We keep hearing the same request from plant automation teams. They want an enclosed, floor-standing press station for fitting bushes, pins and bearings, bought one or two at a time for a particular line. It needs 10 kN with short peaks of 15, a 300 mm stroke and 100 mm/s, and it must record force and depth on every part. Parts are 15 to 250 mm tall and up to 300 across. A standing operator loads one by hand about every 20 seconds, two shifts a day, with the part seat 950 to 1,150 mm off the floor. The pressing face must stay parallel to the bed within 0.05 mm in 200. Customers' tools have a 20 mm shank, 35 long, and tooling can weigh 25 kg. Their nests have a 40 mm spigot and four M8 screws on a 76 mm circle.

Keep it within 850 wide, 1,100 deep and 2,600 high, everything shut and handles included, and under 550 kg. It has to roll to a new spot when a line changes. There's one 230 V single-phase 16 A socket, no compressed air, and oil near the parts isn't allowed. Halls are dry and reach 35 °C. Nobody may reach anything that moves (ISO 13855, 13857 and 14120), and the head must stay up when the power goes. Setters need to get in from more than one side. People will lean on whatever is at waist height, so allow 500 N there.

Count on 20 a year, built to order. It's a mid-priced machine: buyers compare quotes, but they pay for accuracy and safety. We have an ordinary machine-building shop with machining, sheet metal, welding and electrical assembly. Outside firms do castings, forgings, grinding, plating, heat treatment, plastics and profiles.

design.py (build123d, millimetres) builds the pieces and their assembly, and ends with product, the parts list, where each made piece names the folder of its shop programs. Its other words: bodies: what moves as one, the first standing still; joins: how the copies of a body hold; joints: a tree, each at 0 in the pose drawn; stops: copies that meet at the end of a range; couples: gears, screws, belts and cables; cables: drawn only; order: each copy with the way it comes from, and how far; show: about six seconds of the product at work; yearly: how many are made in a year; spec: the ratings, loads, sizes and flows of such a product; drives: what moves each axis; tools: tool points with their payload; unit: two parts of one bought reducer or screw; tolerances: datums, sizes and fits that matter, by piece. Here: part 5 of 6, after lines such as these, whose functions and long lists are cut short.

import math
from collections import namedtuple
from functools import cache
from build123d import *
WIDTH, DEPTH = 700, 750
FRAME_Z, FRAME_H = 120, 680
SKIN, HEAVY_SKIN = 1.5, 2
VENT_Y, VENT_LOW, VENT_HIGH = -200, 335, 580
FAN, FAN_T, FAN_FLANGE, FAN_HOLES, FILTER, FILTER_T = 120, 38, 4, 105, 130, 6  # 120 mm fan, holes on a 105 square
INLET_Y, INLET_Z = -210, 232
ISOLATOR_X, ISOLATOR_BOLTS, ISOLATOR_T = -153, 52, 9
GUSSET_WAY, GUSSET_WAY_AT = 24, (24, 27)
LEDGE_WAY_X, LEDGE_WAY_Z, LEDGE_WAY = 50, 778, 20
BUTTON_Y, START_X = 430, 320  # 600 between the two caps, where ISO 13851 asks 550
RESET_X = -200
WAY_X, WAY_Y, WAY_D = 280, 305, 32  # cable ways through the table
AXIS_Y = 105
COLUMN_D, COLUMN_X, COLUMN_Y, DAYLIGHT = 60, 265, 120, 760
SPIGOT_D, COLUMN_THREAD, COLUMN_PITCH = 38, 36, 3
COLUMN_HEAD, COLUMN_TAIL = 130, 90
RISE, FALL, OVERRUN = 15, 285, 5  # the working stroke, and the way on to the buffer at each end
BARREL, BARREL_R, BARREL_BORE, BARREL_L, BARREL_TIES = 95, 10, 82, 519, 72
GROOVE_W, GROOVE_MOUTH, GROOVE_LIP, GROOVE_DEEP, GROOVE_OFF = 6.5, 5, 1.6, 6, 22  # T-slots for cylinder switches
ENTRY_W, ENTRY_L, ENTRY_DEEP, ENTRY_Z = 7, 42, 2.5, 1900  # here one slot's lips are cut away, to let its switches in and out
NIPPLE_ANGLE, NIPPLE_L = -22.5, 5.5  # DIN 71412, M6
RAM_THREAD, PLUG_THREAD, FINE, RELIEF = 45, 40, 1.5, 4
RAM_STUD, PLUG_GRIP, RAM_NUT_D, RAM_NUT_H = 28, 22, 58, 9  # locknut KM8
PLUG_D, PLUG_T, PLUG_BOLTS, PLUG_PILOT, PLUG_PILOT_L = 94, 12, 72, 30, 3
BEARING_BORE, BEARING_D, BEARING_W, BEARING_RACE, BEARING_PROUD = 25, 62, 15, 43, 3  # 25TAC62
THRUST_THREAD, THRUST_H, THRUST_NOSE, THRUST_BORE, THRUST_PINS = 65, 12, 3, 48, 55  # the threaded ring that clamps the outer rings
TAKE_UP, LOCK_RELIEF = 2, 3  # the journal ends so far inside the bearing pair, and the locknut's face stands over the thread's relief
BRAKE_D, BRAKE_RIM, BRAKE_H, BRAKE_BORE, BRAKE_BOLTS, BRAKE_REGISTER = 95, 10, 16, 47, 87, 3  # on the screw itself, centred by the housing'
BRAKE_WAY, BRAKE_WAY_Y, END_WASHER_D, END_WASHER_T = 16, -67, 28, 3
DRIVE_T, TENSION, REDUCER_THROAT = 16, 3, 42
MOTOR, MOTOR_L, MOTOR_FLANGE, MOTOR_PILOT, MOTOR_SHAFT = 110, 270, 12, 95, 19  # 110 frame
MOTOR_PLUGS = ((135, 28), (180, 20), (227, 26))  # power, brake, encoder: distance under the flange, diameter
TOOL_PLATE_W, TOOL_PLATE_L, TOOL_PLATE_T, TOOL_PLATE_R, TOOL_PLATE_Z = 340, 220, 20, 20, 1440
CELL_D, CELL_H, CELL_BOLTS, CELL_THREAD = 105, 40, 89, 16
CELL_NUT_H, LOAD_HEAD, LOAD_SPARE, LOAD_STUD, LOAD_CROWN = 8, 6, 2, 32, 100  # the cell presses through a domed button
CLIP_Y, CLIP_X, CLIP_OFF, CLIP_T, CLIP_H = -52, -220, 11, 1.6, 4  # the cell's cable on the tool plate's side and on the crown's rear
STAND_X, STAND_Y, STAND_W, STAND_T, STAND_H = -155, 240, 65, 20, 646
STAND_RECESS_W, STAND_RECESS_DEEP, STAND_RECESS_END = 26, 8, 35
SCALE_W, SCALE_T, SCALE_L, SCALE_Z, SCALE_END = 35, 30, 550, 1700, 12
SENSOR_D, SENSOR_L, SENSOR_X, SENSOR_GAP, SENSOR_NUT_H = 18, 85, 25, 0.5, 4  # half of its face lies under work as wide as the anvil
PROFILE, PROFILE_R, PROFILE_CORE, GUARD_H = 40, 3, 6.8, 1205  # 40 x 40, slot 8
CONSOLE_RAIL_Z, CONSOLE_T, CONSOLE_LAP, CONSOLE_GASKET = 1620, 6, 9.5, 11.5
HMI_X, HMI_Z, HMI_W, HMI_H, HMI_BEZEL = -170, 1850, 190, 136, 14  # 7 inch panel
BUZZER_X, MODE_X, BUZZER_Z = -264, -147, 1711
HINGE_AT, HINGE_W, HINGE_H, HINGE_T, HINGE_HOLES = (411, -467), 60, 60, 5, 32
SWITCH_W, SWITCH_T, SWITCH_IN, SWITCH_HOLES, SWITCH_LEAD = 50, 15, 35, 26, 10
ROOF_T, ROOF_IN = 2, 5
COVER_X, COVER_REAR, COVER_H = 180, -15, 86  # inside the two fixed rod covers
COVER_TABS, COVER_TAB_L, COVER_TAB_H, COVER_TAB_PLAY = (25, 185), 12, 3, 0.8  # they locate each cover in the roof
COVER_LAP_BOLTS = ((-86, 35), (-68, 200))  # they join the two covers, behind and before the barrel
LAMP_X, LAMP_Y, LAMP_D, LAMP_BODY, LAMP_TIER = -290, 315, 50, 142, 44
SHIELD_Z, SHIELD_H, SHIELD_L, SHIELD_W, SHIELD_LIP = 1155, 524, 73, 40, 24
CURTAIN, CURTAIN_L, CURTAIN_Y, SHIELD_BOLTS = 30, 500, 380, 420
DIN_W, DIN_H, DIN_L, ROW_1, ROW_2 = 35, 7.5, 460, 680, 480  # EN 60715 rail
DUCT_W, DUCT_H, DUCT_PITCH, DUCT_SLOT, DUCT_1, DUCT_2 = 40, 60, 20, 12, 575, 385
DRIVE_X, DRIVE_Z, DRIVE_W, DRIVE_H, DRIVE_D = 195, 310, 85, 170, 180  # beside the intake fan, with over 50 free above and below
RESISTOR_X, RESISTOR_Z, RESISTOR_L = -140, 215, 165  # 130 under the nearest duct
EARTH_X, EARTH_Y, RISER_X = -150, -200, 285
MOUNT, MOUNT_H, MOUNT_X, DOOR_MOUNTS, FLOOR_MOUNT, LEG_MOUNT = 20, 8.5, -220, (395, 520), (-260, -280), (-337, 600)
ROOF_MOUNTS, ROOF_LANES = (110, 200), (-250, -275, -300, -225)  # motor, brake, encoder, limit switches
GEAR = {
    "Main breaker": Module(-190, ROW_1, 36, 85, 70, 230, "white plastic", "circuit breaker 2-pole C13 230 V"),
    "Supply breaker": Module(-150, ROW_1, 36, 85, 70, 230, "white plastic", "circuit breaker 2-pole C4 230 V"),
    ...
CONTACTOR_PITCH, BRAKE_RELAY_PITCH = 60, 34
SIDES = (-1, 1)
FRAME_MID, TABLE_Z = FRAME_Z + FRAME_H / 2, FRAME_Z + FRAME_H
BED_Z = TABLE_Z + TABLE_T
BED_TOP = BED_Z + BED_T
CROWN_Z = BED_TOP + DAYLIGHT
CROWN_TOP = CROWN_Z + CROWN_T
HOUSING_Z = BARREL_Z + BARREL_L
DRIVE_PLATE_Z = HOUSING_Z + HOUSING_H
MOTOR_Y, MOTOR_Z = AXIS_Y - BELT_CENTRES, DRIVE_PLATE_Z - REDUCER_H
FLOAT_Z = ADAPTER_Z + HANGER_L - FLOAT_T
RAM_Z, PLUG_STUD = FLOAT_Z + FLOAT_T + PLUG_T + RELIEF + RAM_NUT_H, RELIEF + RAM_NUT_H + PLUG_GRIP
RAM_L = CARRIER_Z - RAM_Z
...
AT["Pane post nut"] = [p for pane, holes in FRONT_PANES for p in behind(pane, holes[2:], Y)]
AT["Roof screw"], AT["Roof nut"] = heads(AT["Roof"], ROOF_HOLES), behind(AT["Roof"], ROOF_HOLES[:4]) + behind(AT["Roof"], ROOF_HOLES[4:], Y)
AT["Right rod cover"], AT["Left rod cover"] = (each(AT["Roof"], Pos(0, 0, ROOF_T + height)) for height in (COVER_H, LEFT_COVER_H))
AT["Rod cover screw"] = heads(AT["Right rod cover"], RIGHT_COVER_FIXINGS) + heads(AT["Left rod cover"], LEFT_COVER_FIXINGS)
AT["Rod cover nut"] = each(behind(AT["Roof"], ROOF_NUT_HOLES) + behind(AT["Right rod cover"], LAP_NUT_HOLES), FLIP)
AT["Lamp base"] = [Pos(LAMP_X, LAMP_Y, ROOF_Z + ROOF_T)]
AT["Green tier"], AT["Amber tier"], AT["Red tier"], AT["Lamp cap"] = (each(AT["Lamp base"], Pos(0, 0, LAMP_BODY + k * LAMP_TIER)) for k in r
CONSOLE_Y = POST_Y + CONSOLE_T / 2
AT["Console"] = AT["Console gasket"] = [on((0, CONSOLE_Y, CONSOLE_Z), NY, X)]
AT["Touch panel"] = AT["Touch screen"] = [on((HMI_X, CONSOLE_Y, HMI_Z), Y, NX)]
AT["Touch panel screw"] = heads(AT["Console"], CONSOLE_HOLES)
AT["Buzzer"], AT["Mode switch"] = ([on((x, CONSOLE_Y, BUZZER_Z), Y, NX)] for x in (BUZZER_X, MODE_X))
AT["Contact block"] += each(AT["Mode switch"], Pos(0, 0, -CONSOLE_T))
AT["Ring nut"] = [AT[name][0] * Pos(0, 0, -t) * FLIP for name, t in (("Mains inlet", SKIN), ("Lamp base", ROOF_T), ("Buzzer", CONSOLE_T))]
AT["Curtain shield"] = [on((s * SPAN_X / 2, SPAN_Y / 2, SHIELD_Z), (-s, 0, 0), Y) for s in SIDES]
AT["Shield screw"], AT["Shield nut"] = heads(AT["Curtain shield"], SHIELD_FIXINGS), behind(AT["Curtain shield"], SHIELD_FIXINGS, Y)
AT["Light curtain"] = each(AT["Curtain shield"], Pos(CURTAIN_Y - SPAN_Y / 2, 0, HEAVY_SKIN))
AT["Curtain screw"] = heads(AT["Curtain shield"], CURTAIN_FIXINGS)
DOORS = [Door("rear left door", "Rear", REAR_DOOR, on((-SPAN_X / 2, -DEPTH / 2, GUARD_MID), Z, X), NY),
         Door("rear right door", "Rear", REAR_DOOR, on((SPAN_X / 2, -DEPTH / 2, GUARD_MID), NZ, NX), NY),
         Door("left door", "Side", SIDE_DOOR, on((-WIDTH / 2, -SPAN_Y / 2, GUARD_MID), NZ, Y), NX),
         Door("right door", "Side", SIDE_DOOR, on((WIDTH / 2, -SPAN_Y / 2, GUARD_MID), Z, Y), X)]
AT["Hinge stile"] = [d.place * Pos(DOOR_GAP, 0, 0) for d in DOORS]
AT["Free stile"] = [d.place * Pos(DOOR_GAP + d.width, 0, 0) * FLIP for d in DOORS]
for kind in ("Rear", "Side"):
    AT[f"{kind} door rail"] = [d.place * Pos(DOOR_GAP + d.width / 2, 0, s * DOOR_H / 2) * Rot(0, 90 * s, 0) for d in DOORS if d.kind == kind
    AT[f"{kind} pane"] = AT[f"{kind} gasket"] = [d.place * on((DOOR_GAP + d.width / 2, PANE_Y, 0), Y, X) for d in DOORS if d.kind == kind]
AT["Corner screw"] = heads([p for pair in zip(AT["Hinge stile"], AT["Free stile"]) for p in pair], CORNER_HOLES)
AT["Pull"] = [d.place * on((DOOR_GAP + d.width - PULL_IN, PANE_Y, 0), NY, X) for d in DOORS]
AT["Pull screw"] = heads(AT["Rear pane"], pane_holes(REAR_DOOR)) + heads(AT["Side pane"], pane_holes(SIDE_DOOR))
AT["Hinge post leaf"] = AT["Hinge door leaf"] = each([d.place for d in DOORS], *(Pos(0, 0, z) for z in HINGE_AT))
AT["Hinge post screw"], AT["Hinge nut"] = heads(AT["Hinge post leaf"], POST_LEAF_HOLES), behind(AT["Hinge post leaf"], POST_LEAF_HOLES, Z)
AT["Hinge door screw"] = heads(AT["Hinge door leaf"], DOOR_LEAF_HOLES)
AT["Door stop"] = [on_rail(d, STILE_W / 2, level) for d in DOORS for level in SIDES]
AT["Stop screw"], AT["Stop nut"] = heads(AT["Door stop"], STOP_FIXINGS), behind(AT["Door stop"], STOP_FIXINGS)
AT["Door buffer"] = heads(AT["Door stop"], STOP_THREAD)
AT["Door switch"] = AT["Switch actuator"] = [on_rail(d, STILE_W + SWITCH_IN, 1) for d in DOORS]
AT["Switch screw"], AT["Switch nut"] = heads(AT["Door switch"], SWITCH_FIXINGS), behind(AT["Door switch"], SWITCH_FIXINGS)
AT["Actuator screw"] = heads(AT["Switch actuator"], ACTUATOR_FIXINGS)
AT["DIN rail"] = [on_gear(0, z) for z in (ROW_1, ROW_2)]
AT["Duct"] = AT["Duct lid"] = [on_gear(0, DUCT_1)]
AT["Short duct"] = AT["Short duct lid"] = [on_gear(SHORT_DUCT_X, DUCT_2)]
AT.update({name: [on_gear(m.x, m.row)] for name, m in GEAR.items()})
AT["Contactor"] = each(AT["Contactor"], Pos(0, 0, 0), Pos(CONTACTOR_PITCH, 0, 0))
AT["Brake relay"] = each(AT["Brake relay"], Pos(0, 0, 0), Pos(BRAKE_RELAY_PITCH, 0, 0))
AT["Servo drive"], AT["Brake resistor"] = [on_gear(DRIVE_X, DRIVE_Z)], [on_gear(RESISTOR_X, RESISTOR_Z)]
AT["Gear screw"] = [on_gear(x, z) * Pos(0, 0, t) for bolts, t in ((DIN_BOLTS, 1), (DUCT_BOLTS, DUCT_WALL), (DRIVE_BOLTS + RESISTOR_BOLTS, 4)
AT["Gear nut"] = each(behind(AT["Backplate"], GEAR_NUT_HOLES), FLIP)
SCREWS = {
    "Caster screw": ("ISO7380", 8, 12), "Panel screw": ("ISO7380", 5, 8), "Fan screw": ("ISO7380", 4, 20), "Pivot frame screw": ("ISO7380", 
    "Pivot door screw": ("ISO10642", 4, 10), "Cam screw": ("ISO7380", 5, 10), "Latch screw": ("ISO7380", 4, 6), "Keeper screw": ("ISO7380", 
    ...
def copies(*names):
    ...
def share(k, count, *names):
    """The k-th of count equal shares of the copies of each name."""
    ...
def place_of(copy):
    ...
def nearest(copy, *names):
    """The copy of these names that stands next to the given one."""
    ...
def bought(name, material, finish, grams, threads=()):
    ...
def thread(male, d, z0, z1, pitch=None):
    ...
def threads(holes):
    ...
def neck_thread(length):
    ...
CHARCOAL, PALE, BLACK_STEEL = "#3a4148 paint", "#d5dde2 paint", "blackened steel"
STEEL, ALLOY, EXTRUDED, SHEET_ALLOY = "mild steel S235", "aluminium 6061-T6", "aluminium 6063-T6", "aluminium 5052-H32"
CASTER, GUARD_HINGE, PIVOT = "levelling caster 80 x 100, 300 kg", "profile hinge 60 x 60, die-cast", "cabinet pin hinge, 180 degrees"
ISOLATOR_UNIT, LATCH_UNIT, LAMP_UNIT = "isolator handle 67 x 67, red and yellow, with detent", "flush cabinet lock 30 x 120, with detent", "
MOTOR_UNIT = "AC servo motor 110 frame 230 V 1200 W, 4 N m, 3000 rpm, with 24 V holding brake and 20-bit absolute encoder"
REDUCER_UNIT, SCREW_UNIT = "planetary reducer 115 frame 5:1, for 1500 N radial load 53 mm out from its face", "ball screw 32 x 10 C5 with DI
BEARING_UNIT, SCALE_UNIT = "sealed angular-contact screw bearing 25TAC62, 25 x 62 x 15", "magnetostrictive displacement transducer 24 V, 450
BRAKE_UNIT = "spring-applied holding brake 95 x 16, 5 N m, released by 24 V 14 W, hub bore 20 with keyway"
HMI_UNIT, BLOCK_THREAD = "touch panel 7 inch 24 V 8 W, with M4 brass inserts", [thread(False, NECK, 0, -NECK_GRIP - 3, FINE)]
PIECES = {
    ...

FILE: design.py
    "Fan": bought("fan 120 x 38, 24 V 5 W", "PBT-GF30", "black plastic", 260),
    "Pivot frame leaf": bought(PIVOT, STEEL, BLACK_STEEL, 20), "Pivot door leaf": bought(PIVOT, STEEL, BLACK_STEEL, 17),
    "Isolator plate": bought(ISOLATOR_UNIT, "PA6", "#d2a400 plastic", 50), "Isolator knob": bought(ISOLATOR_UNIT, "PA6", "#c81414 plastic", 25),
    "Isolator block": bought("isolator switch block 2-pole 230 V 25 A, four-hole door mounting, with M4 brass inserts", "PA6 V0", "dark grey plastic", 140, threads(ISOLATOR_THREADS)),
    "Latch case": bought(LATCH_UNIT, "zinc", "#dbe4ec paint", 150, threads(LATCH_THREADS)),
    "Latch spindle": bought(LATCH_UNIT, "zinc", "chrome", 22, [thread(False, 5, CAM_Z - CAM_T + 0.2, CAM_Z + 8)]),
    "Latch cam": bought("lock cam 56 mm", STEEL, "zinc steel", 38),
    "Mains inlet": bought("mains inlet socket 230 V 16 A, three-pole, locking", "PA6 V0", "black plastic", 20, neck_thread(INLET_L)),
    "Start button": bought("palm push button 22 mm", "PA6", "black plastic", 35, neck_thread(HEAVY_SKIN + NECK_GRIP)),
    "Stop button": bought("emergency stop button 22 mm, turn to release", "PA6", "#c81414 plastic", 45, neck_thread(HEAVY_SKIN + NECK_GRIP)),
    "Reset button": bought("reset push button 22 mm", "PA6", "blue plastic", 25, neck_thread(HEAVY_SKIN + NECK_GRIP)),
    "Contact block": bought("contact block, two-channel, 24 V 2 A", "PA6 V0", "dark grey plastic", 25, BLOCK_THREAD),
    "Buzzer": bought("panel buzzer 22 mm 24 V 0.5 W", "PC", "#c58f88 plastic", 20, neck_thread(CONSOLE_T + 12 + NECK_GRIP)),
    "Mode switch": bought("key switch 22 mm, run and set-up", "PA6", "light grey plastic", 50, neck_thread(CONSOLE_T + NECK_GRIP)),
    "Lamp base": bought(LAMP_UNIT, ALLOY, "aluminium", 190, neck_thread(LAMP_STUD)), "Lamp cap": bought(LAMP_UNIT, "ABS", "light grey plastic", 12),
    "Green tier": bought(LAMP_UNIT, "PC", "#1fd23c plastic", 40), "Amber tier": bought(LAMP_UNIT, "PC", "#c8960a plastic", 40),
    "Red tier": bought(LAMP_UNIT, "PC", "#c81414 plastic", 40),
    "Touch panel": bought(HMI_UNIT, "PC-ABS V0", "#a3b6bd plastic", 600, threads(HMI_THREADS)), "Touch screen": bought(HMI_UNIT, "glass", "black plastic", 35),
    "Light curtain": bought("safety light curtain 24 V, 14 mm resolution, 500 long", EXTRUDED, "#d2a400 paint", 450, threads(CURTAIN_THREADS)),
    "Pull": bought("finger pull 110, die-cast", "aluminium A380", "aluminium", 110, threads(PULL_THREADS)),
    "Hinge post leaf": bought(GUARD_HINGE, "zinc", "aluminium", 55), "Hinge door leaf": bought(GUARD_HINGE, "zinc", "aluminium", 68),
    "Rear gasket": bought("glazing channel 8 x 10 for 5 mm, 2.6 m", "rubber EPDM", "grey rubber", 110),
    "Side gasket": bought("glazing channel 8 x 10 for 5 mm, 3.3 m", "rubber EPDM", "grey rubber", 140),
    "Console gasket": bought("glazing channel for slot 8 and 6 mm, 2 m", "rubber EPDM", "grey rubber", 80),
    "Door buffer": bought("polyurethane buffer 20 x 20, 90 Shore A, with M6 steel stud", "TPU", "grey rubber", 12, [thread(True, 6, 0, -BUFFER_STUD)]),
    "Door switch": bought("coded non-contact safety switch 24 V, on within 8 mm, with holding magnet, 20 N", "PBT-GF30", "light grey plastic", 80),
    "Switch actuator": bought("coded actuator with holding magnet, 20 N", "PBT-GF30", "light grey plastic", 40),
    "Motor case": bought(MOTOR_UNIT, ALLOY, "#8d9aa6 paint", 5600), "Motor rotor": bought(MOTOR_UNIT, "steel C45", "steel", 1900),
    "Reducer housing": bought(REDUCER_UNIT, ALLOY, "#1b2230 paint", 4300, threads(REDUCER_THREADS)),
    "Reducer input": bought(REDUCER_UNIT, "alloy steel 42CrMo4", "steel", 550, threads(CLAMP_THREAD)), "Reducer output": bought(REDUCER_UNIT, "alloy steel 42CrMo4", "steel", 1100),
    "Ball screw": bought(SCREW_UNIT, "bearing steel 100Cr6", "steel", 2800, [thread(True, BEARING_BORE, JOURNAL_L + LOCK_RELIEF, LOCK_END, FINE), *threads(SCREW_END_THREAD)]),
    "Brake body": bought(BRAKE_UNIT, STEEL, "zinc steel", 430), "Brake rotor": bought(BRAKE_UNIT, "steel C45", "steel", 90),
    "Brake grommet": bought("cable grommet 16 x 16", "rubber EPDM", "black rubber", 2), "End washer": bought("shaft end washer 6.6 x 28 x 3", STEEL, "zinc steel", 14),
    "Ball nut": bought(SCREW_UNIT, "bearing steel 100Cr6", "steel", 950, threads(BALL_NUT_GREASE_HOLE)),
    "Nut nipple": bought("flush grease nipple DIN 3405 D1 M6", STEEL, "zinc steel", 2, [thread(True, 6, 0, -NIPPLE_L)]),
    "Nose nipple": bought("grease nipple DIN 71412 A M6", STEEL, "zinc steel", 3, [thread(True, 6, 0, -NIPPLE_L)]),
    "Port plug": bought("breather plug 8 x 3", "rubber NBR", "black rubber", 0.5),
    "Bearing inner ring": bought(BEARING_UNIT, "bearing steel 100Cr6", "steel", 100), "Bearing outer ring": bought(BEARING_UNIT, "bearing steel 100Cr6", "steel", 150),
    "Locknut": bought("precision locknut M25 x 1.5", "alloy steel 42CrMo4", BLACK_STEEL, 90, [thread(False, BEARING_BORE, 0, LOCKNUT_H, FINE)]),
    "Screw pulley": bought("timing pulley HTD 30-8M-30, bore 20 with keyway, two flanges, no hub", "steel C45", "steel", 1100),
    "Reducer pulley": bought("timing pulley HTD 30-8M-30, bore 25 with keyway, two flanges", "steel C45", "steel", 1185, threads(PULLEY_THREAD)),
    "Belt": bought("timing belt HTD 544-8M-30", "rubber CR", "black rubber", 90),
    "Screw key": bought("parallel key DIN 6885 A 6 x 6 x 40", "steel C45", "steel", 11), "Reducer key": bought("parallel key DIN 6885 A 8 x 7 x 28", "steel C45", "steel", 12),
    "Guide ring": {**bought("guide band 1.55 x 10, cut to length", "PTFE", "white plastic", 8), "flexible": True},
    "Wiper": bought("rod wiper 50 x 58 x 5/8, for an ISO 6195 type A groove", "TPU", "blue plastic", 5),
    "Lower buffer": bought("polyurethane buffer ring 52 x 70 x 12", "TPU", "orange plastic", 25),
    "Upper buffer": bought("polyurethane buffer ring 40 x 51 x 12", "TPU", "orange plastic", 11),
    "Limit switch": bought("magnetic cylinder switch 24 V for a T-slot", "PA6", "light grey plastic", 8, threads(LIMIT_THREAD)),
    "Ball bushing": bought("flanged linear ball bushing LMF25L", "bearing steel 100Cr6", "chrome", 540),
    "Load cell": bought("spoke load cell 20 kN, 10 V", "alloy steel 42CrMo4", "chrome", 1600, [thread(False, CELL_THREAD, 0, CELL_H - 2, FINE)]),
    "Load button": bought("load button M16 x 1.5, hardened, crowned R100", "bearing steel 100Cr6", "steel", 62, [thread(True, CELL_THREAD, LOAD_HEAD, LOAD_HEAD + LOAD_STUD, FINE)]),
    "Cable clip": bought("P-clip for a 4 mm cable, M4", "PA6", "black plastic", 1),
    "Scale body": bought(SCALE_UNIT, EXTRUDED, "aluminium", 820), "Scale slider": bought(SCALE_UNIT, "acetal (POM)", "white plastic", 20, threads(SLIDER_THREADS)),
    "Part sensor": bought("inductive sensor M18 x 1, flush, 5 mm range, 24 V", "brass C360", BLACK_STEEL, 80, [thread(True, SENSOR_D, 0, SENSOR_L, 1)]),
    "Sensor nut": bought("sensor nut M18 x 1, 24 across flats", "brass C360", "chrome", 8, [thread(False, SENSOR_D, 0, SENSOR_NUT_H, 1)]),
    "DIN rail": bought("top-hat rail 35 x 7.5, 460 long", "galvanised steel DX51D", "zinc steel", 160),
    "Duct": bought("slotted wiring duct 40 x 60, 460 long", "PVC", "grey plastic", 95), "Duct lid": bought("clip-on duct lid 40, 460 long", "PVC", "grey plastic", 50),
    "Short duct": bought("slotted wiring duct 40 x 60, 360 long", "PVC", "grey plastic", 75), "Short duct lid": bought("clip-on duct lid 40, 360 long", "PVC", "grey plastic", 40),
    "Servo drive": bought("servo drive 230 V 1500 W, 9 A, 27 A peak, 24 V control supply, with safe stop 1, safe limited speed and safe brake control",
                          "PC-ABS V0", "dark grey plastic", 1900),
    "Brake resistor": bought("braking resistor 50 ohm 100 W, with thermal cut-out", ALLOY, "aluminium", 280),
}
PIECES["Slider screw"].update(material="stainless steel 304", finish="stainless steel")
PIECES["Ram"]["threads"] = [thread(True, RAM_THREAD, RAM_L + RELIEF, RAM_L + RAM_STUD, FINE), thread(False, PLUG_THREAD, 0, RAM_SOCKET, FINE)]
PIECES["Ram plug"]["threads"] = [thread(True, PLUG_THREAD, PLUG_T + RELIEF, PLUG_T + PLUG_STUD, FINE)]
PIECES["Bearing housing"]["threads"] = [thread(False, THRUST_THREAD, BOSS_TOP, BOSS_THREAD_END, FINE)]
PIECES["Thrust ring"]["threads"] = [thread(True, THRUST_THREAD, THRUST_NOSE, THRUST_H, FINE)]
PIECES["Column"]["threads"] = [thread(True, COLUMN_THREAD, DAYLIGHT + COLUMN_TOP[-3][1], DAYLIGHT + COLUMN_HEAD, COLUMN_PITCH),
                               thread(True, COLUMN_THREAD, -COLUMN_FOOT[-3][1], -COLUMN_TAIL, COLUMN_PITCH)]
PIECES["Sensor bracket"]["threads"] = threads(BRACKET_SENSOR_HOLE)
PIECES["Nut carrier"]["threads"] = [thread(False, RAM_THREAD, 0, CARRIER_SOCKET, FINE)]


def door_parts(k):
    d = DOORS[k]
    return (share(k, 4, "Hinge stile", "Free stile", "Corner screw", "Pull", "Pull screw", "Hinge door leaf", "Hinge door screw", "Switch actuator", "Actuator screw")
            + share(k % 2, 2, f"{d.kind} door rail", f"{d.kind} pane", f"{d.kind} gasket"))


def earth_parts(sheet):
    return [f"{name}-{EARTHED.index(sheet) + 1}" for name in ("Earth stud", "Earth lug", "Toothed washer", "Earth nut")]


def leaf_parts(k):
    return share(k, 2, "Pivot door leaf", "Pivot door screw", "Pivot door nut") + earth_parts(EARTHED[k])


def ties(base):
    return [c for c, (name, _) in zip(copies("Tie mount"), MOUNTS) if name == base]


BODIES = {
    "frame": copies("Table"),
    "ram": copies("Ram", "Nut carrier", "Ball nut", "Ball nut screw", "Guide ring", "Magnet", "Guide key", "Key screw", "Ram locknut", "Ram plug", "Plug screw",
                  "Float plate", "Load cell", "Cell screw", "Cell nut", "Cell adapter", "Adapter screw", "Tool plate", "Hanger", "Press tool", "Tool set screw", "Guide rod",
                  "Rod screw", "Tie bar", "Tie bar screw", "Scale link", "Link screw", "Scale slider", "Slider screw", "Load button", "Nut nipple") + ["Cable clip-1", "Clip screw-1"],
    "ball screw": copies("Ball screw", "Bearing inner ring", "Locknut", "Screw pulley", "Screw key", "Brake rotor", "End washer", "End screw"),
    "reducer shaft": copies("Reducer output", "Reducer pulley", "Reducer key", "Pulley set screw"),
    "motor rotor": copies("Motor rotor", "Reducer input", "Clamp screw"),
    **{d.name: door_parts(k) for k, d in enumerate(DOORS)},
    "switch door": copies("Switch door", "Isolator plate", "Isolator block", "Isolator screw") + leaf_parts(0) + ties("Switch door"),
    "latch door": copies("Latch door", "Latch case", "Latch screw") + leaf_parts(1),
    "isolator": copies("Isolator knob"),
    "latch": copies("Latch spindle", "Latch cam", "Cam screw"),
}

LEGS = copies("Rear leg", "Front leg")
SILLS, BEARERS = ["Door tube-1", "Cross tube-1"], copies("Cross tube")[1:]
HEADERS = ["Door tube-2", "Ledge header-1"]
ROOF_CLINCH_NUTS, LAP_CLINCH_NUTS = copies("Rod cover nut")[:-len(COVER_LAP_BOLTS)], copies("Rod cover nut")[-len(COVER_LAP_BOLTS):]
SEAMS = ([(tube, leg) for k, tube in enumerate(copies("Side tube")) for leg in LEGS[k % 2::2]]
         + [(tube, leg) for k in range(2) for tube in (SILLS[k], HEADERS[k]) for leg in LEGS[2 * k:2 * k + 2]]
         + [(bearer, tube) for bearer in BEARERS for tube in copies("Side tube")[2:]]
         + [(pad, nearest(pad, "Rear leg", "Front leg")) for pad in copies("Caster pad") + copies("Tab")[:12]]
         + [(pad, HEADERS[k % 2] if k < 6 else BEARERS[0]) for k, pad in enumerate(copies("Table pad"))]
         + [(tab, BEARERS[0] if k % 2 else "Floor-1") for k, tab in enumerate(copies("Tab")[12:])]
         + [("Floor-1", tube) for tube in copies("Side tube")[:2] + SILLS] + [(gusset, "Ledge-1") for gusset in copies("Ledge gusset")])
JOINS = ([[a, b, "weld"] for a, b in SEAMS]
         + [["Ram bush-1", "Nose-1", "press"], ["Wiper-1", "Nose-1", "press"], ["Ledge grommet-1", "Ledge header-1", "press"], ["Reducer input-1", "Motor rotor-1", "clamp"],
            ["Lower buffer-1", "Nose-1", "glue"], ["Upper buffer-1", "Bearing housing-1", "glue"], ["Magnet-1", "Nut carrier-1", "glue"],
            ["Locating pin-1", "Anvil-1", "glue"], ["Touch screen-1", "Touch panel-1", "glue"], ["Port plug-1", "Slot cover-1", "press"],
            ["Brake grommet-1", "Drive plate-1", "press"]]
         + [[c, nearest(c, tube), "crimp"] for nut, (tube, _) in RIVETED.items() for c in copies(nut)]
         + [[c, "Ledge-1", "press"] for c in copies("Ledge nut")] + [[c, "Backplate-1", "press"] for c in copies("Gear nut")]
         + [[c, "Roof-1", "press"] for c in ROOF_CLINCH_NUTS] + [[c, "Right rod cover-1", "press"] for c in LAP_CLINCH_NUTS]
         + [[stud, sheet, "press"] for stud, sheet in zip(copies("Earth stud"), copies(*STUDS))]
         + [[mount, f"{base}-1", "glue"] for mount, (base, _) in zip(copies("Tie mount"), MOUNTS)]
         + [[c, "Table-1", "press"] for c in copies("Table grommet")]
         # The modules and the duct lids snap on from the front by their own clips, which are not drawn
         + [[c, "DIN rail-1" if m.row == ROW_1 else "DIN rail-2", "clamp"] for name, m in GEAR.items() for c in copies(name)]
         + [[lid, duct, "clamp"] for lid, duct in zip(copies("Duct lid", "Short duct lid"), copies("Duct", "Short duct"))])


def swing(name, place, pin, opens, body="frame", **more):
    """A hinge about the place's z that opens outward."""
    axis = Plane(place).z_dir * -1
    return {"name": name, "type": "hinge", "on": body, "moves": name, "at": list((place * Pos(pin)).position), "axis": list(axis), "range": [0, opens], **more}


def shaft(name, y):
    return {"name": name, "type": "hinge", "on": "frame", "moves": name, "at": [0, y, DRIVE_PLATE_Z], "axis": Z}

JOINTS = [
    {"name": "ram", "type": "slide", "on": "frame", "moves": "ram", "at": [0, AXIS_Y, CROWN_TOP], "axis": Z, "range": [-FALL - OVERRUN, RISE + OVERRUN]},
    shaft("ball screw", AXIS_Y), shaft("reducer shaft", MOTOR_Y), shaft("motor rotor", MOTOR_Y),
    # A guard door stays open where the hand leaves it; shut, its switch's magnet holds it on its two buffers
    *[swing(d.name, d.place, (0, -HINGE_T), 180, holds_by="hand") for d in DOORS],
    swing("switch door", LEAVES[0], PIVOT_AXIS, 180, holds_by="hand", after={"latch": 90, "latch door": 90}),
    swing("latch door", LEAVES[1], PIVOT_AXIS, 180, holds_by="hand", after={"latch": 90}),
    swing("isolator", AT["Isolator knob"][0] * FLIP, (0, 0), 90, "switch door", holds_by=["Isolator knob-1", "Isolator plate-1"]),
    swing("latch", AT["Latch spindle"][0] * FLIP, (0, 0), 90, "latch door", holds_by=["Latch spindle-1", "Latch case-1"]),
]


# ---- Order of assembly
def put(names, way=Z, travel=60):
    return {"put": copies(names) if isinstance(names, str) and names in AT else [names] if isinstance(names, str) else names, "from": list(way), "travel": travel}


def drive_in(*names):
    """Steps that bring screws and rivet nuts in along their own axes."""
    steps = {}
    for c in [c for name in names for c in (copies(name) if name in AT else [name])]:
        name, _, k = c.rpartition("-")
        way = tuple(round(v) for v in Plane(AT[name][int(k) - 1]).z_dir)
        steps.setdefault((name, way), put([], way, 12 + (SCREWS[name][2] if name in SCREWS else 12)))["put"].append(c)
    return list(steps.values())


def group(name, steps, way=Z, travel=60, path=None):
    return [{"group": name, "steps": steps}, {"put": [f"@{name}"], "path": path} if path else put([f"@{name}"], way, travel)]


def back(way):
    return [-v for v in way]


RAILS = copies(*RAIL_KINDS)


def rail_of(nut):
    """The rail whose axis runs nearest to a T-nut."""
    return min(RAILS, key=lambda rail: math.hypot(*tuple((place_of(rail).inverse() * place_of(nut)).position)[:2]))


def rail_group(rail, travel=GUARD_H + PROFILE):
    """A rail with its T-nuts, and its two screws left slack for the posts' slots."""
    nuts = [c for c in copies("Roof nut", "Switch nut", "Stop nut", "Pane rail nut") if rail_of(c) == rail]
    along = X if "cross" in rail.lower() else Y
    return group(rail.lower(), [put(rail), *([put(nuts, along, SPAN_Y)] if nuts else []), *drive_in(*share(RAILS.index(rail), len(RAILS), "Rail screw"))], Z, travel)


def door_group(k):
    d = DOORS[k]
    across, up, own = list(Plane(d.place).x_dir), list(Plane(d.place).z_dir), lambda *names: share(k, 4, *names)
    pane, gasket, low, high = share(k % 2, 2, f"{d.kind} pane", f"{d.kind} gasket", f"{d.kind} door rail")
    steps = [put(pane), {"put": [gasket], "in_place": "wound"}, put(low, back(up)), put(high, up), put(own("Hinge stile"), back(across)), put(own("Free stile"), across),
             *drive_in(*own("Corner screw")), put(own("Pull"), d.outward), *drive_in(*own("Pull screw")), put(own("Switch actuator"), back(d.outward)),
             *drive_in(*own("Actuator screw")),
             *[put(list(pair), d.outward) for pair in zip(own("Hinge post leaf"), own("Hinge door leaf"))], *drive_in(*own("Hinge door screw"))]
    return group(d.name, steps, d.outward, 100) + drive_in(*own("Hinge post screw"))


def earth_steps(sheet, inward):
    stud, *stack = earth_parts(sheet)
    return [put(stud, back(inward)), *[put(c, inward, 20) for c in stack]]


def earth_point(name, way):
    _, lug, washer, _ = earth_parts(name)
    return [put(lug, way), put(washer, way), *drive_in(f"Earth screw-{list(EARTH_POINTS).index(name) + 1}")]


def leaf_group(k, door, inward, fittings):
    own = lambda *names: share(k, 2, *names)
    steps = [put(door), *earth_steps(door, inward), *[put(list(pair), back(inward)) for pair in zip(own("Pivot frame leaf"), own("Pivot door leaf"))],
             *drive_in(*own("Pivot door screw")), put(own("Pivot door nut"), inward, 20), *fittings]
    return group(door.lower(), steps, NY, 100)


def vent_group(k, sheet, outward, fittings=()):
    nuts = share(k, 2, "Fan nut")
    steps = [put(sheet), put(share(k, 2, "Filter"), back(outward)), put(share(k, 2, "Fan"), back(outward)), put(nuts[::2], NZ, 30), put(nuts[1::2], Z, 30),
             *drive_in(*share(k, 2, "Fan screw")), *earth_steps(sheet, Y), *fittings]
    return group(sheet.lower(), steps, outward, 100)


def curtain_group(k, inward):
    own = lambda name: share(k, 2, name)
    steps = [put(own("Curtain shield")), put(own("Light curtain"), inward), *drive_in(*own("Curtain screw"))]
    return group(f"curtain {k + 1}", steps, Y, 100) + [put(own("Shield screw"), inward, 100)]


ORDER = [
    put(LEGS), put(copies("Side tube")[:2], NZ), put(SILLS, NZ), put("Floor", Z, FRAME_H),
    put(copies("Side tube")[2:]), put(HEADERS), put(BEARERS), put("Table pad"), put("Caster pad", NZ),
    put(copies("Tab")[:4], X), put(copies("Tab")[4:8], NX), put(copies("Tab")[8:12], Y), put(copies("Tab")[12:], NY, 400), *drive_in(*RIVETED),
    *[put(share(k, 4, "Caster body", "Caster wheel", "Caster foot"), NZ) for k in range(4)],
    *[{"put": [c for k, c in enumerate(copies("Caster screw")) if CASTER_BOLTS[k % 4][0] * s > 0], "path": [[0, 0, -24], [100 * s, 0, 0]]} for s in SIDES],
    *group("table", [put("Table"), put("Bed"), put("Column", Z, 120), put(copies("Column washer")[:4], NZ), put(copies("Column nut")[:4], NZ),
                     put("Table grommet"), *earth_point("Table", NZ)], Z, 100),
    *drive_in("Table screw"),
    *group("fixture", [put("Anvil"), put("Locating pin"), put("Fixture base", NZ), *drive_in("Anvil screw")]), *drive_in("Base screw"),
    *group("sensor", [put("Sensor bracket"), put("Part sensor", Z, 100), put("Sensor nut")], X), *drive_in("Bracket screw"),
    put("Crown", Z, 450), put(copies("Column washer")[4:], Z, 100), put(copies("Column nut")[4:8], Z, 100), put(copies("Column nut")[8:], Z, 100),
    put("Ball bushing", Z, 130), *drive_in("Bushing screw"),
    *group("cylinder", [
        put("Barrel"),
        *group("nose", [put("Nose"), put("Ram bush", Z, 80), put("Wiper", NZ), put("Lower buffer"), put("Nose nipple", NIPPLE_WAY, 20)], NZ, 100), *drive_in("Nose screw"),
        *group("ram", [put("Nut carrier"), {"put": copies("Guide ring"), "in_place": "wound"}, put("Magnet", MAGNET_WAY), put("Ram", NZ),
                       put(copies("Ball screw", "Ball nut"), Z, 400), *drive_in("Ball nut screw", "Nut nipple")], Z, 680),
        put("Guide key", Y), *drive_in("Key screw"), put("Slot cover", Y), *drive_in("Slot cover screw", "Port plug"),
        *group("housing", [put("Bearing housing"), put("Upper buffer", NZ)], Z, 140),
        *[put(list(pair), Z, 110) for pair in zip(copies("Bearing inner ring"), copies("Bearing outer ring"))], put("Locknut", Z, 80), put("Thrust ring", Z, 80),
        put("Drive plate", Z, 80), *drive_in("Tie screw"),
        put(copies("Reducer housing", "Reducer input", "Reducer output"), NZ, 80), put(copies("Reducer washer")[:2]), *drive_in("Reducer screw"),
        put("Screw key", NX, 20), put("Reducer key", X, 20), put("Brake grommet"), put(copies("Brake body", "Brake rotor"), Z, 80), *drive_in("Brake screw"),
        # With the reducer slid inward, both pulleys lie slack in the belt and go down their shafts together.
        *group("belt drive", [put(copies("Screw pulley", "Reducer pulley")), {"put": copies("Belt"), "in_place": "wound"}], Z, 80),
        put("End washer"), *drive_in("End screw", "Pulley set screw"),
        put(copies("Motor case", "Motor rotor"), NZ, 80), *drive_in("Motor screw"), put("Clamp screw", NY, 80),
        put("Tension bar", NY), put(copies("Reducer washer")[2:]), *drive_in("Tension bar screw"), put("Tension block"), *drive_in("Tension block screw", "Draw screw"),
        put("Pillar"), put("Belt cover", Z, 100), *drive_in("Belt cover screw")], Z, 200),
    *[{"put": [screw], "path": [[0, 0, 80], [400 * v for v in way]]} for screw, way in zip(copies("Cylinder screw"), (X, Y, NX, NY))],
    *[{"put": [c], "path": [[0, 0, ENTRY_Z - place.position.Z], [40, 0, 0]]} for c, place in zip(copies("Limit switch"), AT["Limit switch"])], *drive_in("Limit screw"),
    *group("head", [put("Float plate"), put("Ram plug"), *drive_in("Plug screw"), put("Ram locknut"), put("Load cell", NZ), *drive_in("Cell screw"),
                    *group("button", [put("Load button"), put("Cell nut")], NZ),
                    *group("platen", [put("Tool plate"), put("Cell adapter"), *drive_in("Adapter screw"), put("Press tool", NZ), *drive_in("Tool set screw")], NZ),
                    put("Hanger", Z, 140)], path=[[0, 0, -100], [0, -600, 0]]),
    put("Cable clip-1", NX), put("Cable clip-2", NY), *drive_in("Clip screw"),
    put("Guide rod", Z, 300), *drive_in("Rod screw"), put("Tie bar"), *drive_in("Tie bar screw"), put("Scale link"), *drive_in("Link screw"),
    *group("stand", [put("Scale stand"), put("Stand foot", NZ), *drive_in("Stand screw")], Y, 200), *drive_in("Foot screw"),
    put(copies("Scale body", "Scale slider"), X), *drive_in("Scale screw", "Slider screw"),
    *[step for rail in copies("Low cross rail", "Low side rail") for step in rail_group(rail, 60)], *drive_in("Rail foot screw"),
    put(copies("Rear post", "Front post")), put(copies("Hinge nut", "Shield nut", "Pane post nut"), Z, GUARD_H), *rail_group("Cross rail-1"),
    *group("console", [put("Console"), {"put": copies("Console gasket"), "in_place": "wound"}], Z, 420),
    *[step for rail in copies("Cross rail", "Side rail")[1:] for step in rail_group(rail)],
    put(copies("Touch panel", "Touch screen"), Y), *drive_in("Touch panel screw"), put(copies("Buzzer", "Mode switch"), Y), put(["Ring nut-3", "Contact block-5"], NY, 30),
    *[put(switch, back(d.outward), 30) for switch, d in zip(copies("Door switch"), DOORS)], *drive_in("Switch screw"),
    *[put(share(k, 4, "Door stop"), back(d.outward), 20) for k, d in enumerate(DOORS)], *drive_in("Stop screw", "Door buffer"),
    *curtain_group(0, X), *curtain_group(1, NX), put(copies("Upper pane", "Lower pane"), Y), *drive_in("Pane screw"),
    *group("roof", [put("Roof"), put(ROOF_CLINCH_NUTS, NZ), put(copies("Lamp base", "Green tier", "Amber tier", "Red tier", "Lamp cap")), put("Ring nut-2", NZ),
                    put(ties("Roof"), NZ), *earth_steps("Roof", NZ)], Z, 400),
    *drive_in("Roof screw"),
    *group("right rod cover", [put("Right rod cover"), put(LAP_CLINCH_NUTS, NZ)], path=[[0, 0, COVER_TAB_H + 1], [450, 0, 0]]),
    {"put": copies("Left rod cover"), "path": [[0, 0, COVER_TAB_H + 1], [0, -STAND_RECESS_DEEP, 0], [-330, 0, 0]]}, *drive_in("Rod cover screw"),
    *[step for k in range(4) for step in door_group(k)],
    *earth_point("Tab", X),
    *group("control gear", [put("Backplate"), put("Gear nut", Y), put(copies("DIN rail", "Duct", "Short duct", "Servo drive", "Brake resistor"), NY), *drive_in("Gear screw"),
                            *[put(c, X, DIN_L) for name in GEAR for c in copies(name)], put(copies("Duct lid", "Short duct lid"), NY)], NY, 500),
    *drive_in(*copies("Panel screw")[12:]), put(ties("Floor")), put(ties("Rear leg"), X), put("Keeper bar", NY), put("Keeper shim", NY),
    *[{"put": share(k, 2, "Keeper screw"), "path": [[0, 0, -80 * s], [0, 25, 0], [500, 0, 0]]} for k, s in enumerate(SIDES)],
    *leaf_group(0, "Switch door", X, [put(copies("Isolator plate", "Isolator knob"), NY), put("Isolator block", Y), *drive_in("Isolator screw"), put(ties("Switch door"), Y)]),
    *leaf_group(1, "Latch door", NX, [put(copies("Latch case", "Latch spindle"), NY), *drive_in("Latch screw")]), *drive_in("Pivot frame screw"),
    *[{"put": [c], "path": [[0, 45, 0], [500, 0, 0]]} for c in copies("Latch cam", "Cam screw")],  # through the open side
    *group("ledge", [put("Ledge"), {"put": copies("Ledge gusset"), "path": [[0, 18, 0], [0, 0, -100]]}, {"put": copies("Ledge nut"), "path": [[0, 0, 5], [0, 30, 0], [0, 0, -60]]}],
           Y, 100), *drive_in("Ledge screw"), put(copies(*BUTTONS)), put(copies("Contact block")[:4], NZ),
    put("Ledge grommet", Y, 220), put("Ledge cover", NZ), *group("front panel", [put("Front panel"), *earth_steps("Front panel", X)], Y, 200), *drive_in("Ledge cover screw"),
    *vent_group(0, "Intake panel", X), *vent_group(1, "Exhaust panel", NX, [put("Mains inlet", NX), put("Ring nut-1", X)]),
    *drive_in(*copies("Panel screw")[:12]),
]


# ---- Wiring
def rounded_way(body, corners, d):
    """Points and headings along straight runs whose corners are rounded to more than three diameters."""
    corners = [Vector(c) for c in corners]
    legs = [b - a for a, b in zip(corners, corners[1:])]
    points = [(corners[0], legs[0])]
    for corner, before, after in zip(corners[1:], legs, legs[1:]):
        cut = max(3.3 * d, 16) * math.tan(math.radians(before.get_angle(after)) / 2)
        points += [(corner - before.normalized() * cut, before), (corner + after.normalized() * cut, after)]
    points.append((corners[-1], legs[-1]))
    return [[body, [round(v, 1) for v in p], [round(v, 3) for v in way.normalized()]] for k, (p, way) in enumerate(points) if k == 0 or (p - points[k - 1][0]).length > 1]


def cable(d, finish, fixed, moving=(), body=None):
    """A cable along the corners on the frame; from a moving body it comes by a free loop."""
    return {"d": d, "finish": finish, "through": (rounded_way(body, moving, d) if body else []) + rounded_way("frame", fixed, d)}


def top(name, x):
    return x, GEAR[name].row + GEAR[name].height / 2


def foot(name, x):
    return x, GEAR[name].row - GEAR[name].height / 2


def wire(d, finish, a, b, lane):
    """From terminal to terminal through the duct between them, so far in front of the backplate."""
    duct = DUCT_1 if min(a[1], b[1]) > ROW_2 else DUCT_2
    corners = [a, b] if a[0] == b[0] else [a, (a[0], duct), (b[0], duct), b]
    return cable(d, finish, [(x, BACKPLATE_Y - lane, z) for x, z in corners])


def into_duct(side, terminal, lane, rise=0):
    """From beside the backplate, in at a duct's end, to a terminal."""
    x, z = terminal
    y, level = BACKPLATE_Y - lane, (DUCT_1 if z > ROW_2 else DUCT_2) + rise
    return [(side * RISER_X, y, level), (x, y, level), (x, y, z)]


def way_places(way):
    """Six round the middle of a way in the table, then the middle."""
    return ring(WAY_D / 2, 6, about=WAYS[way]) + [(*WAYS[way], 0)]


def down_way(way, k, z, terminal, lane):
    """From the height z down the k-th place of a way in the table, and on to the low-voltage end of the upper duct."""
    x, y, _ = way_places(way)[k]
    rise = 2 * k - 5
    across = [(RISER_X, y, DUCT_1 + rise)] * (x < 0)
    return [(x, y, z), (x, y, DUCT_1 + rise), *across, *into_duct(1, terminal, lane, rise)]


def to_drive(socket):
    z, front = DRIVE_Z + DRIVE_SOCKETS[socket], BACKPLATE_Y - DRIVE_D
    return [(DRIVE_X, front - 44, z), (DRIVE_X, front, z)]


def under_drive(d, finish, start, x_in, level, lane):
    """From the corners start, along a level over the floor, and up into the drive's underside."""
    corners = [*start, (start[-1][0], level), (x_in, level), (x_in, DRIVE_FOOT)]
    return cable(d, finish, [(x, BACKPLATE_Y - lane, z) for x, z in dict.fromkeys(corners)])


def out_of_duct(terminal, x):
    return [terminal, (terminal[0], DUCT_2), (x, DUCT_2)]


def under_roof(x, lane, rise=0):
    """From x along a lane's ties under the roof."""
    return [(at, ROOF_LANES[lane], ROOF_Z - MOUNT_H + rise) for at in (x, ROOF_MOUNTS[1] + 45)]


def motor_cable(d, finish, plug, k, socket, rise=0):
    x, y, _ = way_places("rear")[k]
    end, z, low = MOTOR_Y - MOTOR / 2 - PLUG_OUT, MOTOR_Z - MOTOR_PLUGS[plug][0], ROOF_Z - 80
    onward = down_way("rear", k, low, top("Brake relay", -80), 44) if socket is None else [(x, y, low), (x, y, DRIVE_Z + DRIVE_SOCKETS[socket]), *to_drive(socket)]
    return cable(d, finish, [(0, end, z), (0, end - 30, z), *under_roof(0, plug, rise), *onward])


def screw_brake_cable(rise):
    """Down through the drive plate, past the rod cover in a T-slot of the barrel, and round the motor into the ties of its brake's cable."""
    x, y, z = -MOTOR / 2 - 15, AXIS_Y + BRAKE_WAY_Y - 2, DRIVE_PLATE_Z + DRIVE_T + BRAKE_RIM - 2
    level, slot = ROOF_Z - MOUNT_H + rise, AXIS_Y - BARREL / 2 + IN_SLOT
    past_cover = [(-GROOVE_OFF, y, HOUSING_Z), (-GROOVE_OFF, slot, COVER_Z + 40), (-GROOVE_OFF, slot, COVER_Z - 30), (-GROOVE_OFF, y, level)]
    return cable(4, SIGNAL, [(0, AXIS_Y - BRAKE_D / 2, z), (0, y, z), (0, y, DRIVE_PLATE_Z - 20), *past_cover, (x, y, level), *under_roof(x, 1, rise),
                             *down_way("rear", 6, ROOF_Z - 80, top("Brake relay", BRAKE_RELAY_PITCH - 80), 38)])


def limit_cable(k):
    """The upper switch's cable stays in its T-slot until it has passed the rod cover."""
    x, y, rise = BARREL / 2 + 20, AXIS_Y - GROOVE_OFF, -2.2 * SIDES[k]
    starts = ([point("Limit switch", k, (-IN_SLOT, 0, 0)), (BARREL / 2 - IN_SLOT, y, COVER_Z - 30)], [point("Limit switch", k, (out, 0, 0)) for out in (1, 20)])
    return cable(4, SIGNAL, [*starts[k], (x, y, ROOF_Z - MOUNT_H + rise), *under_roof(x, 3, rise),
                             *down_way("rear", 1 + 2 * k, ROOF_Z - 80, top("Controller", 20 * k), 40)])

def button_cable(k, x, terminal):
    dx, dz, _ = ring(LEDGE_WAY / 2 - 2, 4)[k]
    start, way = (x, BUTTON_Y - BUTTON_BLOCK[1] / 2, BED_Z - 18), (LEDGE_WAY_X + dx, LEDGE_WAY_Z + dz)
    lane, y = DEPTH / 2 + GUSSET_WAY_AT[0] - 1, WAY_Y - 40 - 5 * k
    return cable(4, SIGNAL, [start, (x, lane, start[2]), (way[0], lane, way[1]), (way[0], y, way[1]), (way[0], y, DUCT_1), (RISER_X, y, DUCT_1),
                             *into_duct(1, terminal, 12 + 5 * k)])


def point(name, k, local):
    return tuple((AT[name][k] * Pos(local)).position)


def lug(name, out=0):
    return point("Earth lug", EARTHED.index(name), (17 + out, 0, 2.5))


def panel_earth(name, side, terminal, lane, rise=0):
    return cable(4, EARTH, [lug(name), lug(name, 40), (side * RISER_X, BACKPLATE_Y - lane, lug(name, 40)[2]), *into_duct(side, terminal, lane, rise)])


def fan_cable(side, z, way, lane):
    """From the rim of a fan's ring, up or down, to the upper duct."""
    rim, turn = z + way * (FAN - 1) / 2, z + way * (FAN / 2 + 30)
    return cable(4, LOW_VOLTS, [(side * FAN_X, VENT_Y, rim), (side * FAN_X, VENT_Y, turn), (side * RISER_X, BACKPLATE_Y - lane, turn), *into_duct(side, top("Terminals", 220), lane)])


def curtain_cable(k, side, way):
    """From a curtain's foot behind the lower pane, and over the low rail."""
    x, y, z = side * (SPAN_X / 2 - HEAVY_SKIN - CURTAIN / 2), CURTAIN_Y - 10, LOW_RAIL_Z + 35
    return cable(5, SIGNAL, [(x, y, SHIELD_Z - CURTAIN_L / 2), (x, y, z), *down_way(way, 2, z, foot("Safety relay", 200), 42 + 6 * k)])


def over_door(k):
    """From the isolator through the k-th tie on its door, ending downward."""
    x, y, z = point("Tie mount", k, (0, 0, MOUNT_H))
    return [(ISOLATOR_X, ISOLATOR_Y, FRAME_MID + SIDES[k] * ISOLATOR_BLOCK[1] / 2), (ISOLATOR_X, ISOLATOR_Y, z), (x + 20, y, z), (x - 35, y, z), (x - 35, y, z - 32)]


def switch_side(k, side, out=0):
    """The ends of the door switches: side 1 faces anticlockwise round the guard."""
    return point("Door switch", k, (-side * (SWITCH_W / 2 + out), 0, SWITCH_LEAD))


MAINS, LOW_VOLTS, EARTH, SIGNAL = "black rubber", "blue plastic", "green plastic", "light grey plastic"
DRIVE_FOOT, DRIVE_TOP = (DRIVE_Z + s * (DRIVE_H / 2 - 12) for s in SIDES)
INLET_END = INLET_L - WIDTH / 2
ISOLATOR_Y = 30 - DEPTH / 2
FLOOR_TIE, LEG_TIE = (Vector(point("Tie mount", k, (0, 0, MOUNT_H))) for k in (2, 3))
HEAD_CLIP, CROWN_CLIP = (Vector(point("Cable clip", k, (CLIP_OFF, 0, CLIP_H))) for k in range(2))
FAN_X = WIDTH / 2 - SKIN - FILTER_T - FAN_T / 2
CHAIN_X, CHAIN_Y = SPAN_X / 2 - SWITCH_LEAD, SWITCH_LEAD - SPAN_Y / 2
CELL_Z, OVER_CROWN = FLOAT_Z - CELL_H / 2, CROWN_TOP + 15
COVER_Z, IN_SLOT, UNDER_SCALE = ROOF_Z + ROOF_T + COVER_H, (GROOVE_LIP + GROOVE_DEEP) / 2, SCALE_Z - 16
LOOP_Z = TOOL_PLATE_Z - 40  # the cell's cable hangs from both clips in one U beside the head, clear of a 300 mm square, and always bends the same way

# Rails
#   230 V 13 A: inlet > isolator > main breaker > filter > contactor 1 > contactor 2 > servo drive; two cores of 1.5 mm2.
#   230 V 4 A: filter > supply breaker > power supply.
#   24 V 5 A: power supply > control breaker > terminals > safety relay, controller, amplifier, both fans and the drive's logic, which so stays awake.
#     The controls take 2.5 A, both brakes 1.4 A and the fans 0.4 A, each on a channel of the breaker.
#   Earth, 4 mm2: inlet > earth terminals > filter, power supply, 0 V, drive, frame, table, all three panels, both cabinet doors and the roof.
#     The roof's toothed T-nuts bond the guard. The motor's earth is in its power cable.
# Loads and inputs
#   Motor, 6 A and 18 A peak: drive's power socket (9 A, 27 A peak), 4 x 1.5 mm2 screened. Encoder: drive's feedback socket. Braking resistor: drive.
#   Motor's brake, 24 V 0.8 A: safety relay's output > brake relay 1's two contacts, which the drive's two brake channels switch and the safety relay reads back.
#   Screw's brake, 24 V 0.6 A: brake relay 2's two contacts, which the safety relay itself feeds, switches and reads back. Each brake is tried alone at every start-up.
#   Stop button, reset, curtain, both start buttons, mode switch and the chain of four door switches: safety relay, two channels each.
#   Load cell, by a cable made for constant flexing: amplifier > controller. Scale, limit switches and part sensor: controller's inputs.
#   The fans, the switches and the sensors each take one cable of two to four cores.
#   Lamp and buzzer: controller's outputs. Touch panel: controller's Ethernet and 24 V.
# Stops
#   Curtain, doors and stop button: the motor brakes at 12 N m (safe stop 1), then both brakes close at rest and the torque goes off.
#     Doors and stop button then drop both contactors too. The fixed panes leave no way to the tool but through the curtain.
#     30 ms of delays and 26 ms for 0.001 kg m2 from 3000 rpm ask for 112 mm (ISO 13855); the tool plate is 165 behind the curtain.
#   Above the roof nothing that moves can be reached: the rod covers and the belt cover are fixed guards, and come off only with a key.
#   Start buttons: the ram moves, down or up, only while both are held; letting go of either is a safe stop 1.
#   Mode switch at set-up: 10 mm/s, and only while both start buttons are held.
#   If scale and encoder part by 1 mm, as they do when the belt slips or breaks, the controller stops the press and the screw's brake holds the ram.
CABLES = [
    cable(7, MAINS, [FLOOR_TIE - (0, 10, 0), FLOOR_TIE + (0, 25, 0), (FLOOR_TIE.X, INLET_Y, INLET_Z), (INLET_END, INLET_Y, INLET_Z)], over_door(0), "switch door"),
    cable(6, MAINS, [LEG_TIE - (0, 0, 10), LEG_TIE + (0, 0, 40), (-RISER_X, BACKPLATE_Y - 50, LEG_TIE.Z + 40), *into_duct(-1, foot("Main breaker", -200), 50)],
          over_door(1), "switch door"),
    wire(6, MAINS, foot("Main breaker", -180), top("Mains filter", -140), 50),
    wire(6, MAINS, top("Mains filter", -120), foot("Contactor", -120), 50),
    wire(6, MAINS, foot("Contactor", -80), foot("Contactor", -20), 50),
    under_drive(6, MAINS, [foot("Contactor", -40), (-40, DUCT_1), (-220, DUCT_1), (-220, DUCT_2), (-40, DUCT_2)], 180, RESISTOR_Z - 10, 38),
    wire(4, MAINS, top("Mains filter", -100), foot("Supply breaker", -160), 42),
    wire(4, MAINS, foot("Supply breaker", -140), foot("Power supply", 20), 28),
    under_drive(4, MAINS, [(RESISTOR_X + RESISTOR_L / 2 - 12, RESISTOR_Z)], 220, RESISTOR_Z, 14),
    wire(4, LOW_VOLTS, foot("Power supply", 40), foot("Control breaker", 80), 52),
    wire(4, LOW_VOLTS, foot("Control breaker", 100), top("Terminals", 180), 32),
    wire(4, LOW_VOLTS, top("Terminals", 200), foot("Safety relay", 200), 32),
    wire(4, LOW_VOLTS, top("Terminals", 220), top("Controller", 80), 28),
    wire(4, LOW_VOLTS, top("Terminals", 180), top("Cell amplifier", 140), 26),
    wire(4, LOW_VOLTS, foot("Terminals", 200), (200, DRIVE_TOP), 28),
    wire(5, LOW_VOLTS, foot("Safety relay", 160), top("Brake relay", -60), 28),
    wire(5, LOW_VOLTS, foot("Safety relay", 160), top("Brake relay", BRAKE_RELAY_PITCH - 60), 22),
    wire(4, LOW_VOLTS, foot("Safety relay", 140), foot("Contactor", -100), 16),
    wire(4, LOW_VOLTS, foot("Safety relay", 140), foot("Contactor", -60), 20),
    wire(4, SIGNAL, foot("Safety relay", 180), top("Controller", 60), 52),
    wire(4, SIGNAL, foot("Cell amplifier", 120), foot("Controller", 80), 44),
    under_drive(4, SIGNAL, out_of_duct(foot("Brake relay", -80), 120), 160, RESISTOR_Z, 52),
    cable(5, SIGNAL, [*[(x, BACKPLATE_Y - 50, z) for x, z in [*out_of_duct(foot("Controller", 0), 60), (60, to_drive(2)[0][2])]], (60, *to_drive(2)[0][1:]), *to_drive(2)]),
    wire(4, SIGNAL, foot("Safety relay", 160), (160, DRIVE_TOP), 52),
    fan_cable(1, VENT_LOW, 1, 20), fan_cable(-1, VENT_HIGH, -1, 14),
    cable(4, EARTH, [(INLET_END, INLET_Y + 7, INLET_Z), (-RISER_X, INLET_Y + 7, INLET_Z), *into_duct(-1, foot("Earth terminals", -200), 32)]),
    under_drive(4, EARTH, out_of_duct(foot("Earth terminals", -160), 100), 200, RESISTOR_Z - 5, 24),
    wire(4, EARTH, foot("Earth terminals", -160), foot("Mains filter", -120), 32),
    wire(4, EARTH, top("Earth terminals", -160), foot("Power supply", 20), 12),
    wire(4, EARTH, top("Earth terminals", -160), top("Terminals", 200), 18),
    panel_earth("Exhaust panel", -1, foot("Earth terminals", -180), 22, 8),
    panel_earth("Intake panel", 1, top("Earth terminals", -180), 28, 8),
    panel_earth("Front panel", -1, top("Earth terminals", -200), 32, -8),
    cable(4, EARTH, [lug("Roof"), lug("Roof", 40), *down_way("rear", 5, ROOF_Z - 80, top("Earth terminals", -180), 16)]),
    cable(4, EARTH, [lug("Tab"), lug("Tab", 40), *into_duct(-1, foot("Earth terminals", -180), 14)]),
    cable(4, EARTH, [lug("Table"), lug("Table", 60), (-RISER_X, EARTH_Y, ROW_1), *into_duct(-1, top("Earth terminals", -200), 24)]),
    *[cable(4, EARTH, [(s * (RISER_X - 25), -WAY_Y, z), (s * (RISER_X - 25), VENT_Y, z), *into_duct(s, terminal, lane, -8)], [lug(door), lug(door, 20)], door.lower())
      for door, s, z, terminal, lane in (("Switch door", -1, 272, foot("Earth terminals", -200), 26), ("Latch door", 1, 360, top("Earth terminals", -160), 34))],
    motor_cable(9, SIGNAL, 0, 0, 0), motor_cable(5, SIGNAL, 1, 2, None, -2.3), motor_cable(7, SIGNAL, 2, 4, 1), screw_brake_cable(2.6),
    limit_cable(0), limit_cable(1),
    cable(4, SIGNAL, [switch_side(2, 1), (-CHAIN_X, CHAIN_Y, TOP_RAIL_Z), switch_side(0, -1)]),
    cable(4, SIGNAL, [switch_side(0, 1), switch_side(1, -1)]),
    cable(4, SIGNAL, [switch_side(1, 1), (CHAIN_X, CHAIN_Y, TOP_RAIL_Z), switch_side(3, -1)]),
    cable(4, SIGNAL, [switch_side(3, 1), switch_side(3, 1, 36), *down_way("right", 1, CONSOLE_Z, foot("Safety relay", 220), 36)]),
    curtain_cable(0, -1, "left"), curtain_cable(1, 1, "right"),
    cable(4, SIGNAL, [point("Part sensor", 0, (0, 0, 0)), point("Part sensor", 0, (0, 0, -12)), point("Part sensor", 0, (11, 0, -36)), (SENSOR_X + 11, AXIS_Y, ANVIL_Z + 4),
                      *down_way("right", 4, BED_TOP + 4, top("Controller", 40), 36)]),
    cable(4, SIGNAL, [point("Contact block", 4, (-BUTTON_BLOCK[0] / 2, 0, -30)), point("Contact block", 4, (-BUTTON_BLOCK[0] / 2 - 30, 0, -30)),
                      *down_way("right", 3, BUZZER_Z, foot("Safety relay", 180), 24)]),
    cable(6, SIGNAL, [(HMI_X, CONSOLE_Y - 21, HMI_Z - HMI_H / 2), (HMI_X, CONSOLE_Y - 21, BUZZER_Z + 30), *down_way("left", 4, BUZZER_Z + 30, top("Controller", 0), 52)]),
    cable(4, SIGNAL, [point("Lamp base", 0, (0, 0, -LAMP_STUD)), (LAMP_X, LAMP_Y, HMI_Z), *down_way("left", 3, BUZZER_Z, top("Controller", 20), 46)]),
    cable(4, SIGNAL, [point("Buzzer", 0, (0, 0, -CONSOLE_T - 12 - NECK_GRIP)), (BUZZER_X, WAY_Y, BUZZER_Z), *down_way("left", 1, CROWN_Z, top("Controller", 40), 24)]),
    cable(4, SIGNAL, [(SCALE_X, STAND_Y, SCALE_Z), (SCALE_X, STAND_Y, UNDER_SCALE), (SCALE_X, WAY_Y - 10, UNDER_SCALE),
                      *down_way("left", 5, UNDER_SCALE, top("Controller", 60), 14)]),
    cable(4, SIGNAL, [(CROWN_CLIP.X, CROWN_CLIP.Y, LOOP_Z + (RISE - FALL) / 2), (CROWN_CLIP.X, CROWN_CLIP.Y, OVER_CROWN), (CROWN_CLIP.X, WAY_Y - 20, OVER_CROWN),
                      *down_way("left", 0, OVER_CROWN, top("Cell amplifier", 120), 46)],
          [(-CELL_GLAND, AXIS_Y, CELL_Z), (HEAD_CLIP.X + 50, AXIS_Y, CELL_Z), (HEAD_CLIP.X, HEAD_CLIP.Y, CELL_Z), (HEAD_CLIP.X, HEAD_CLIP.Y, LOOP_Z)], "ram"),
    *[button_cable(k, x, foot("Safety relay", slot)) for k, (x, slot) in enumerate(((START_X, 220), (0, 200), (-START_X, 180), (RESET_X, 160)))],
]
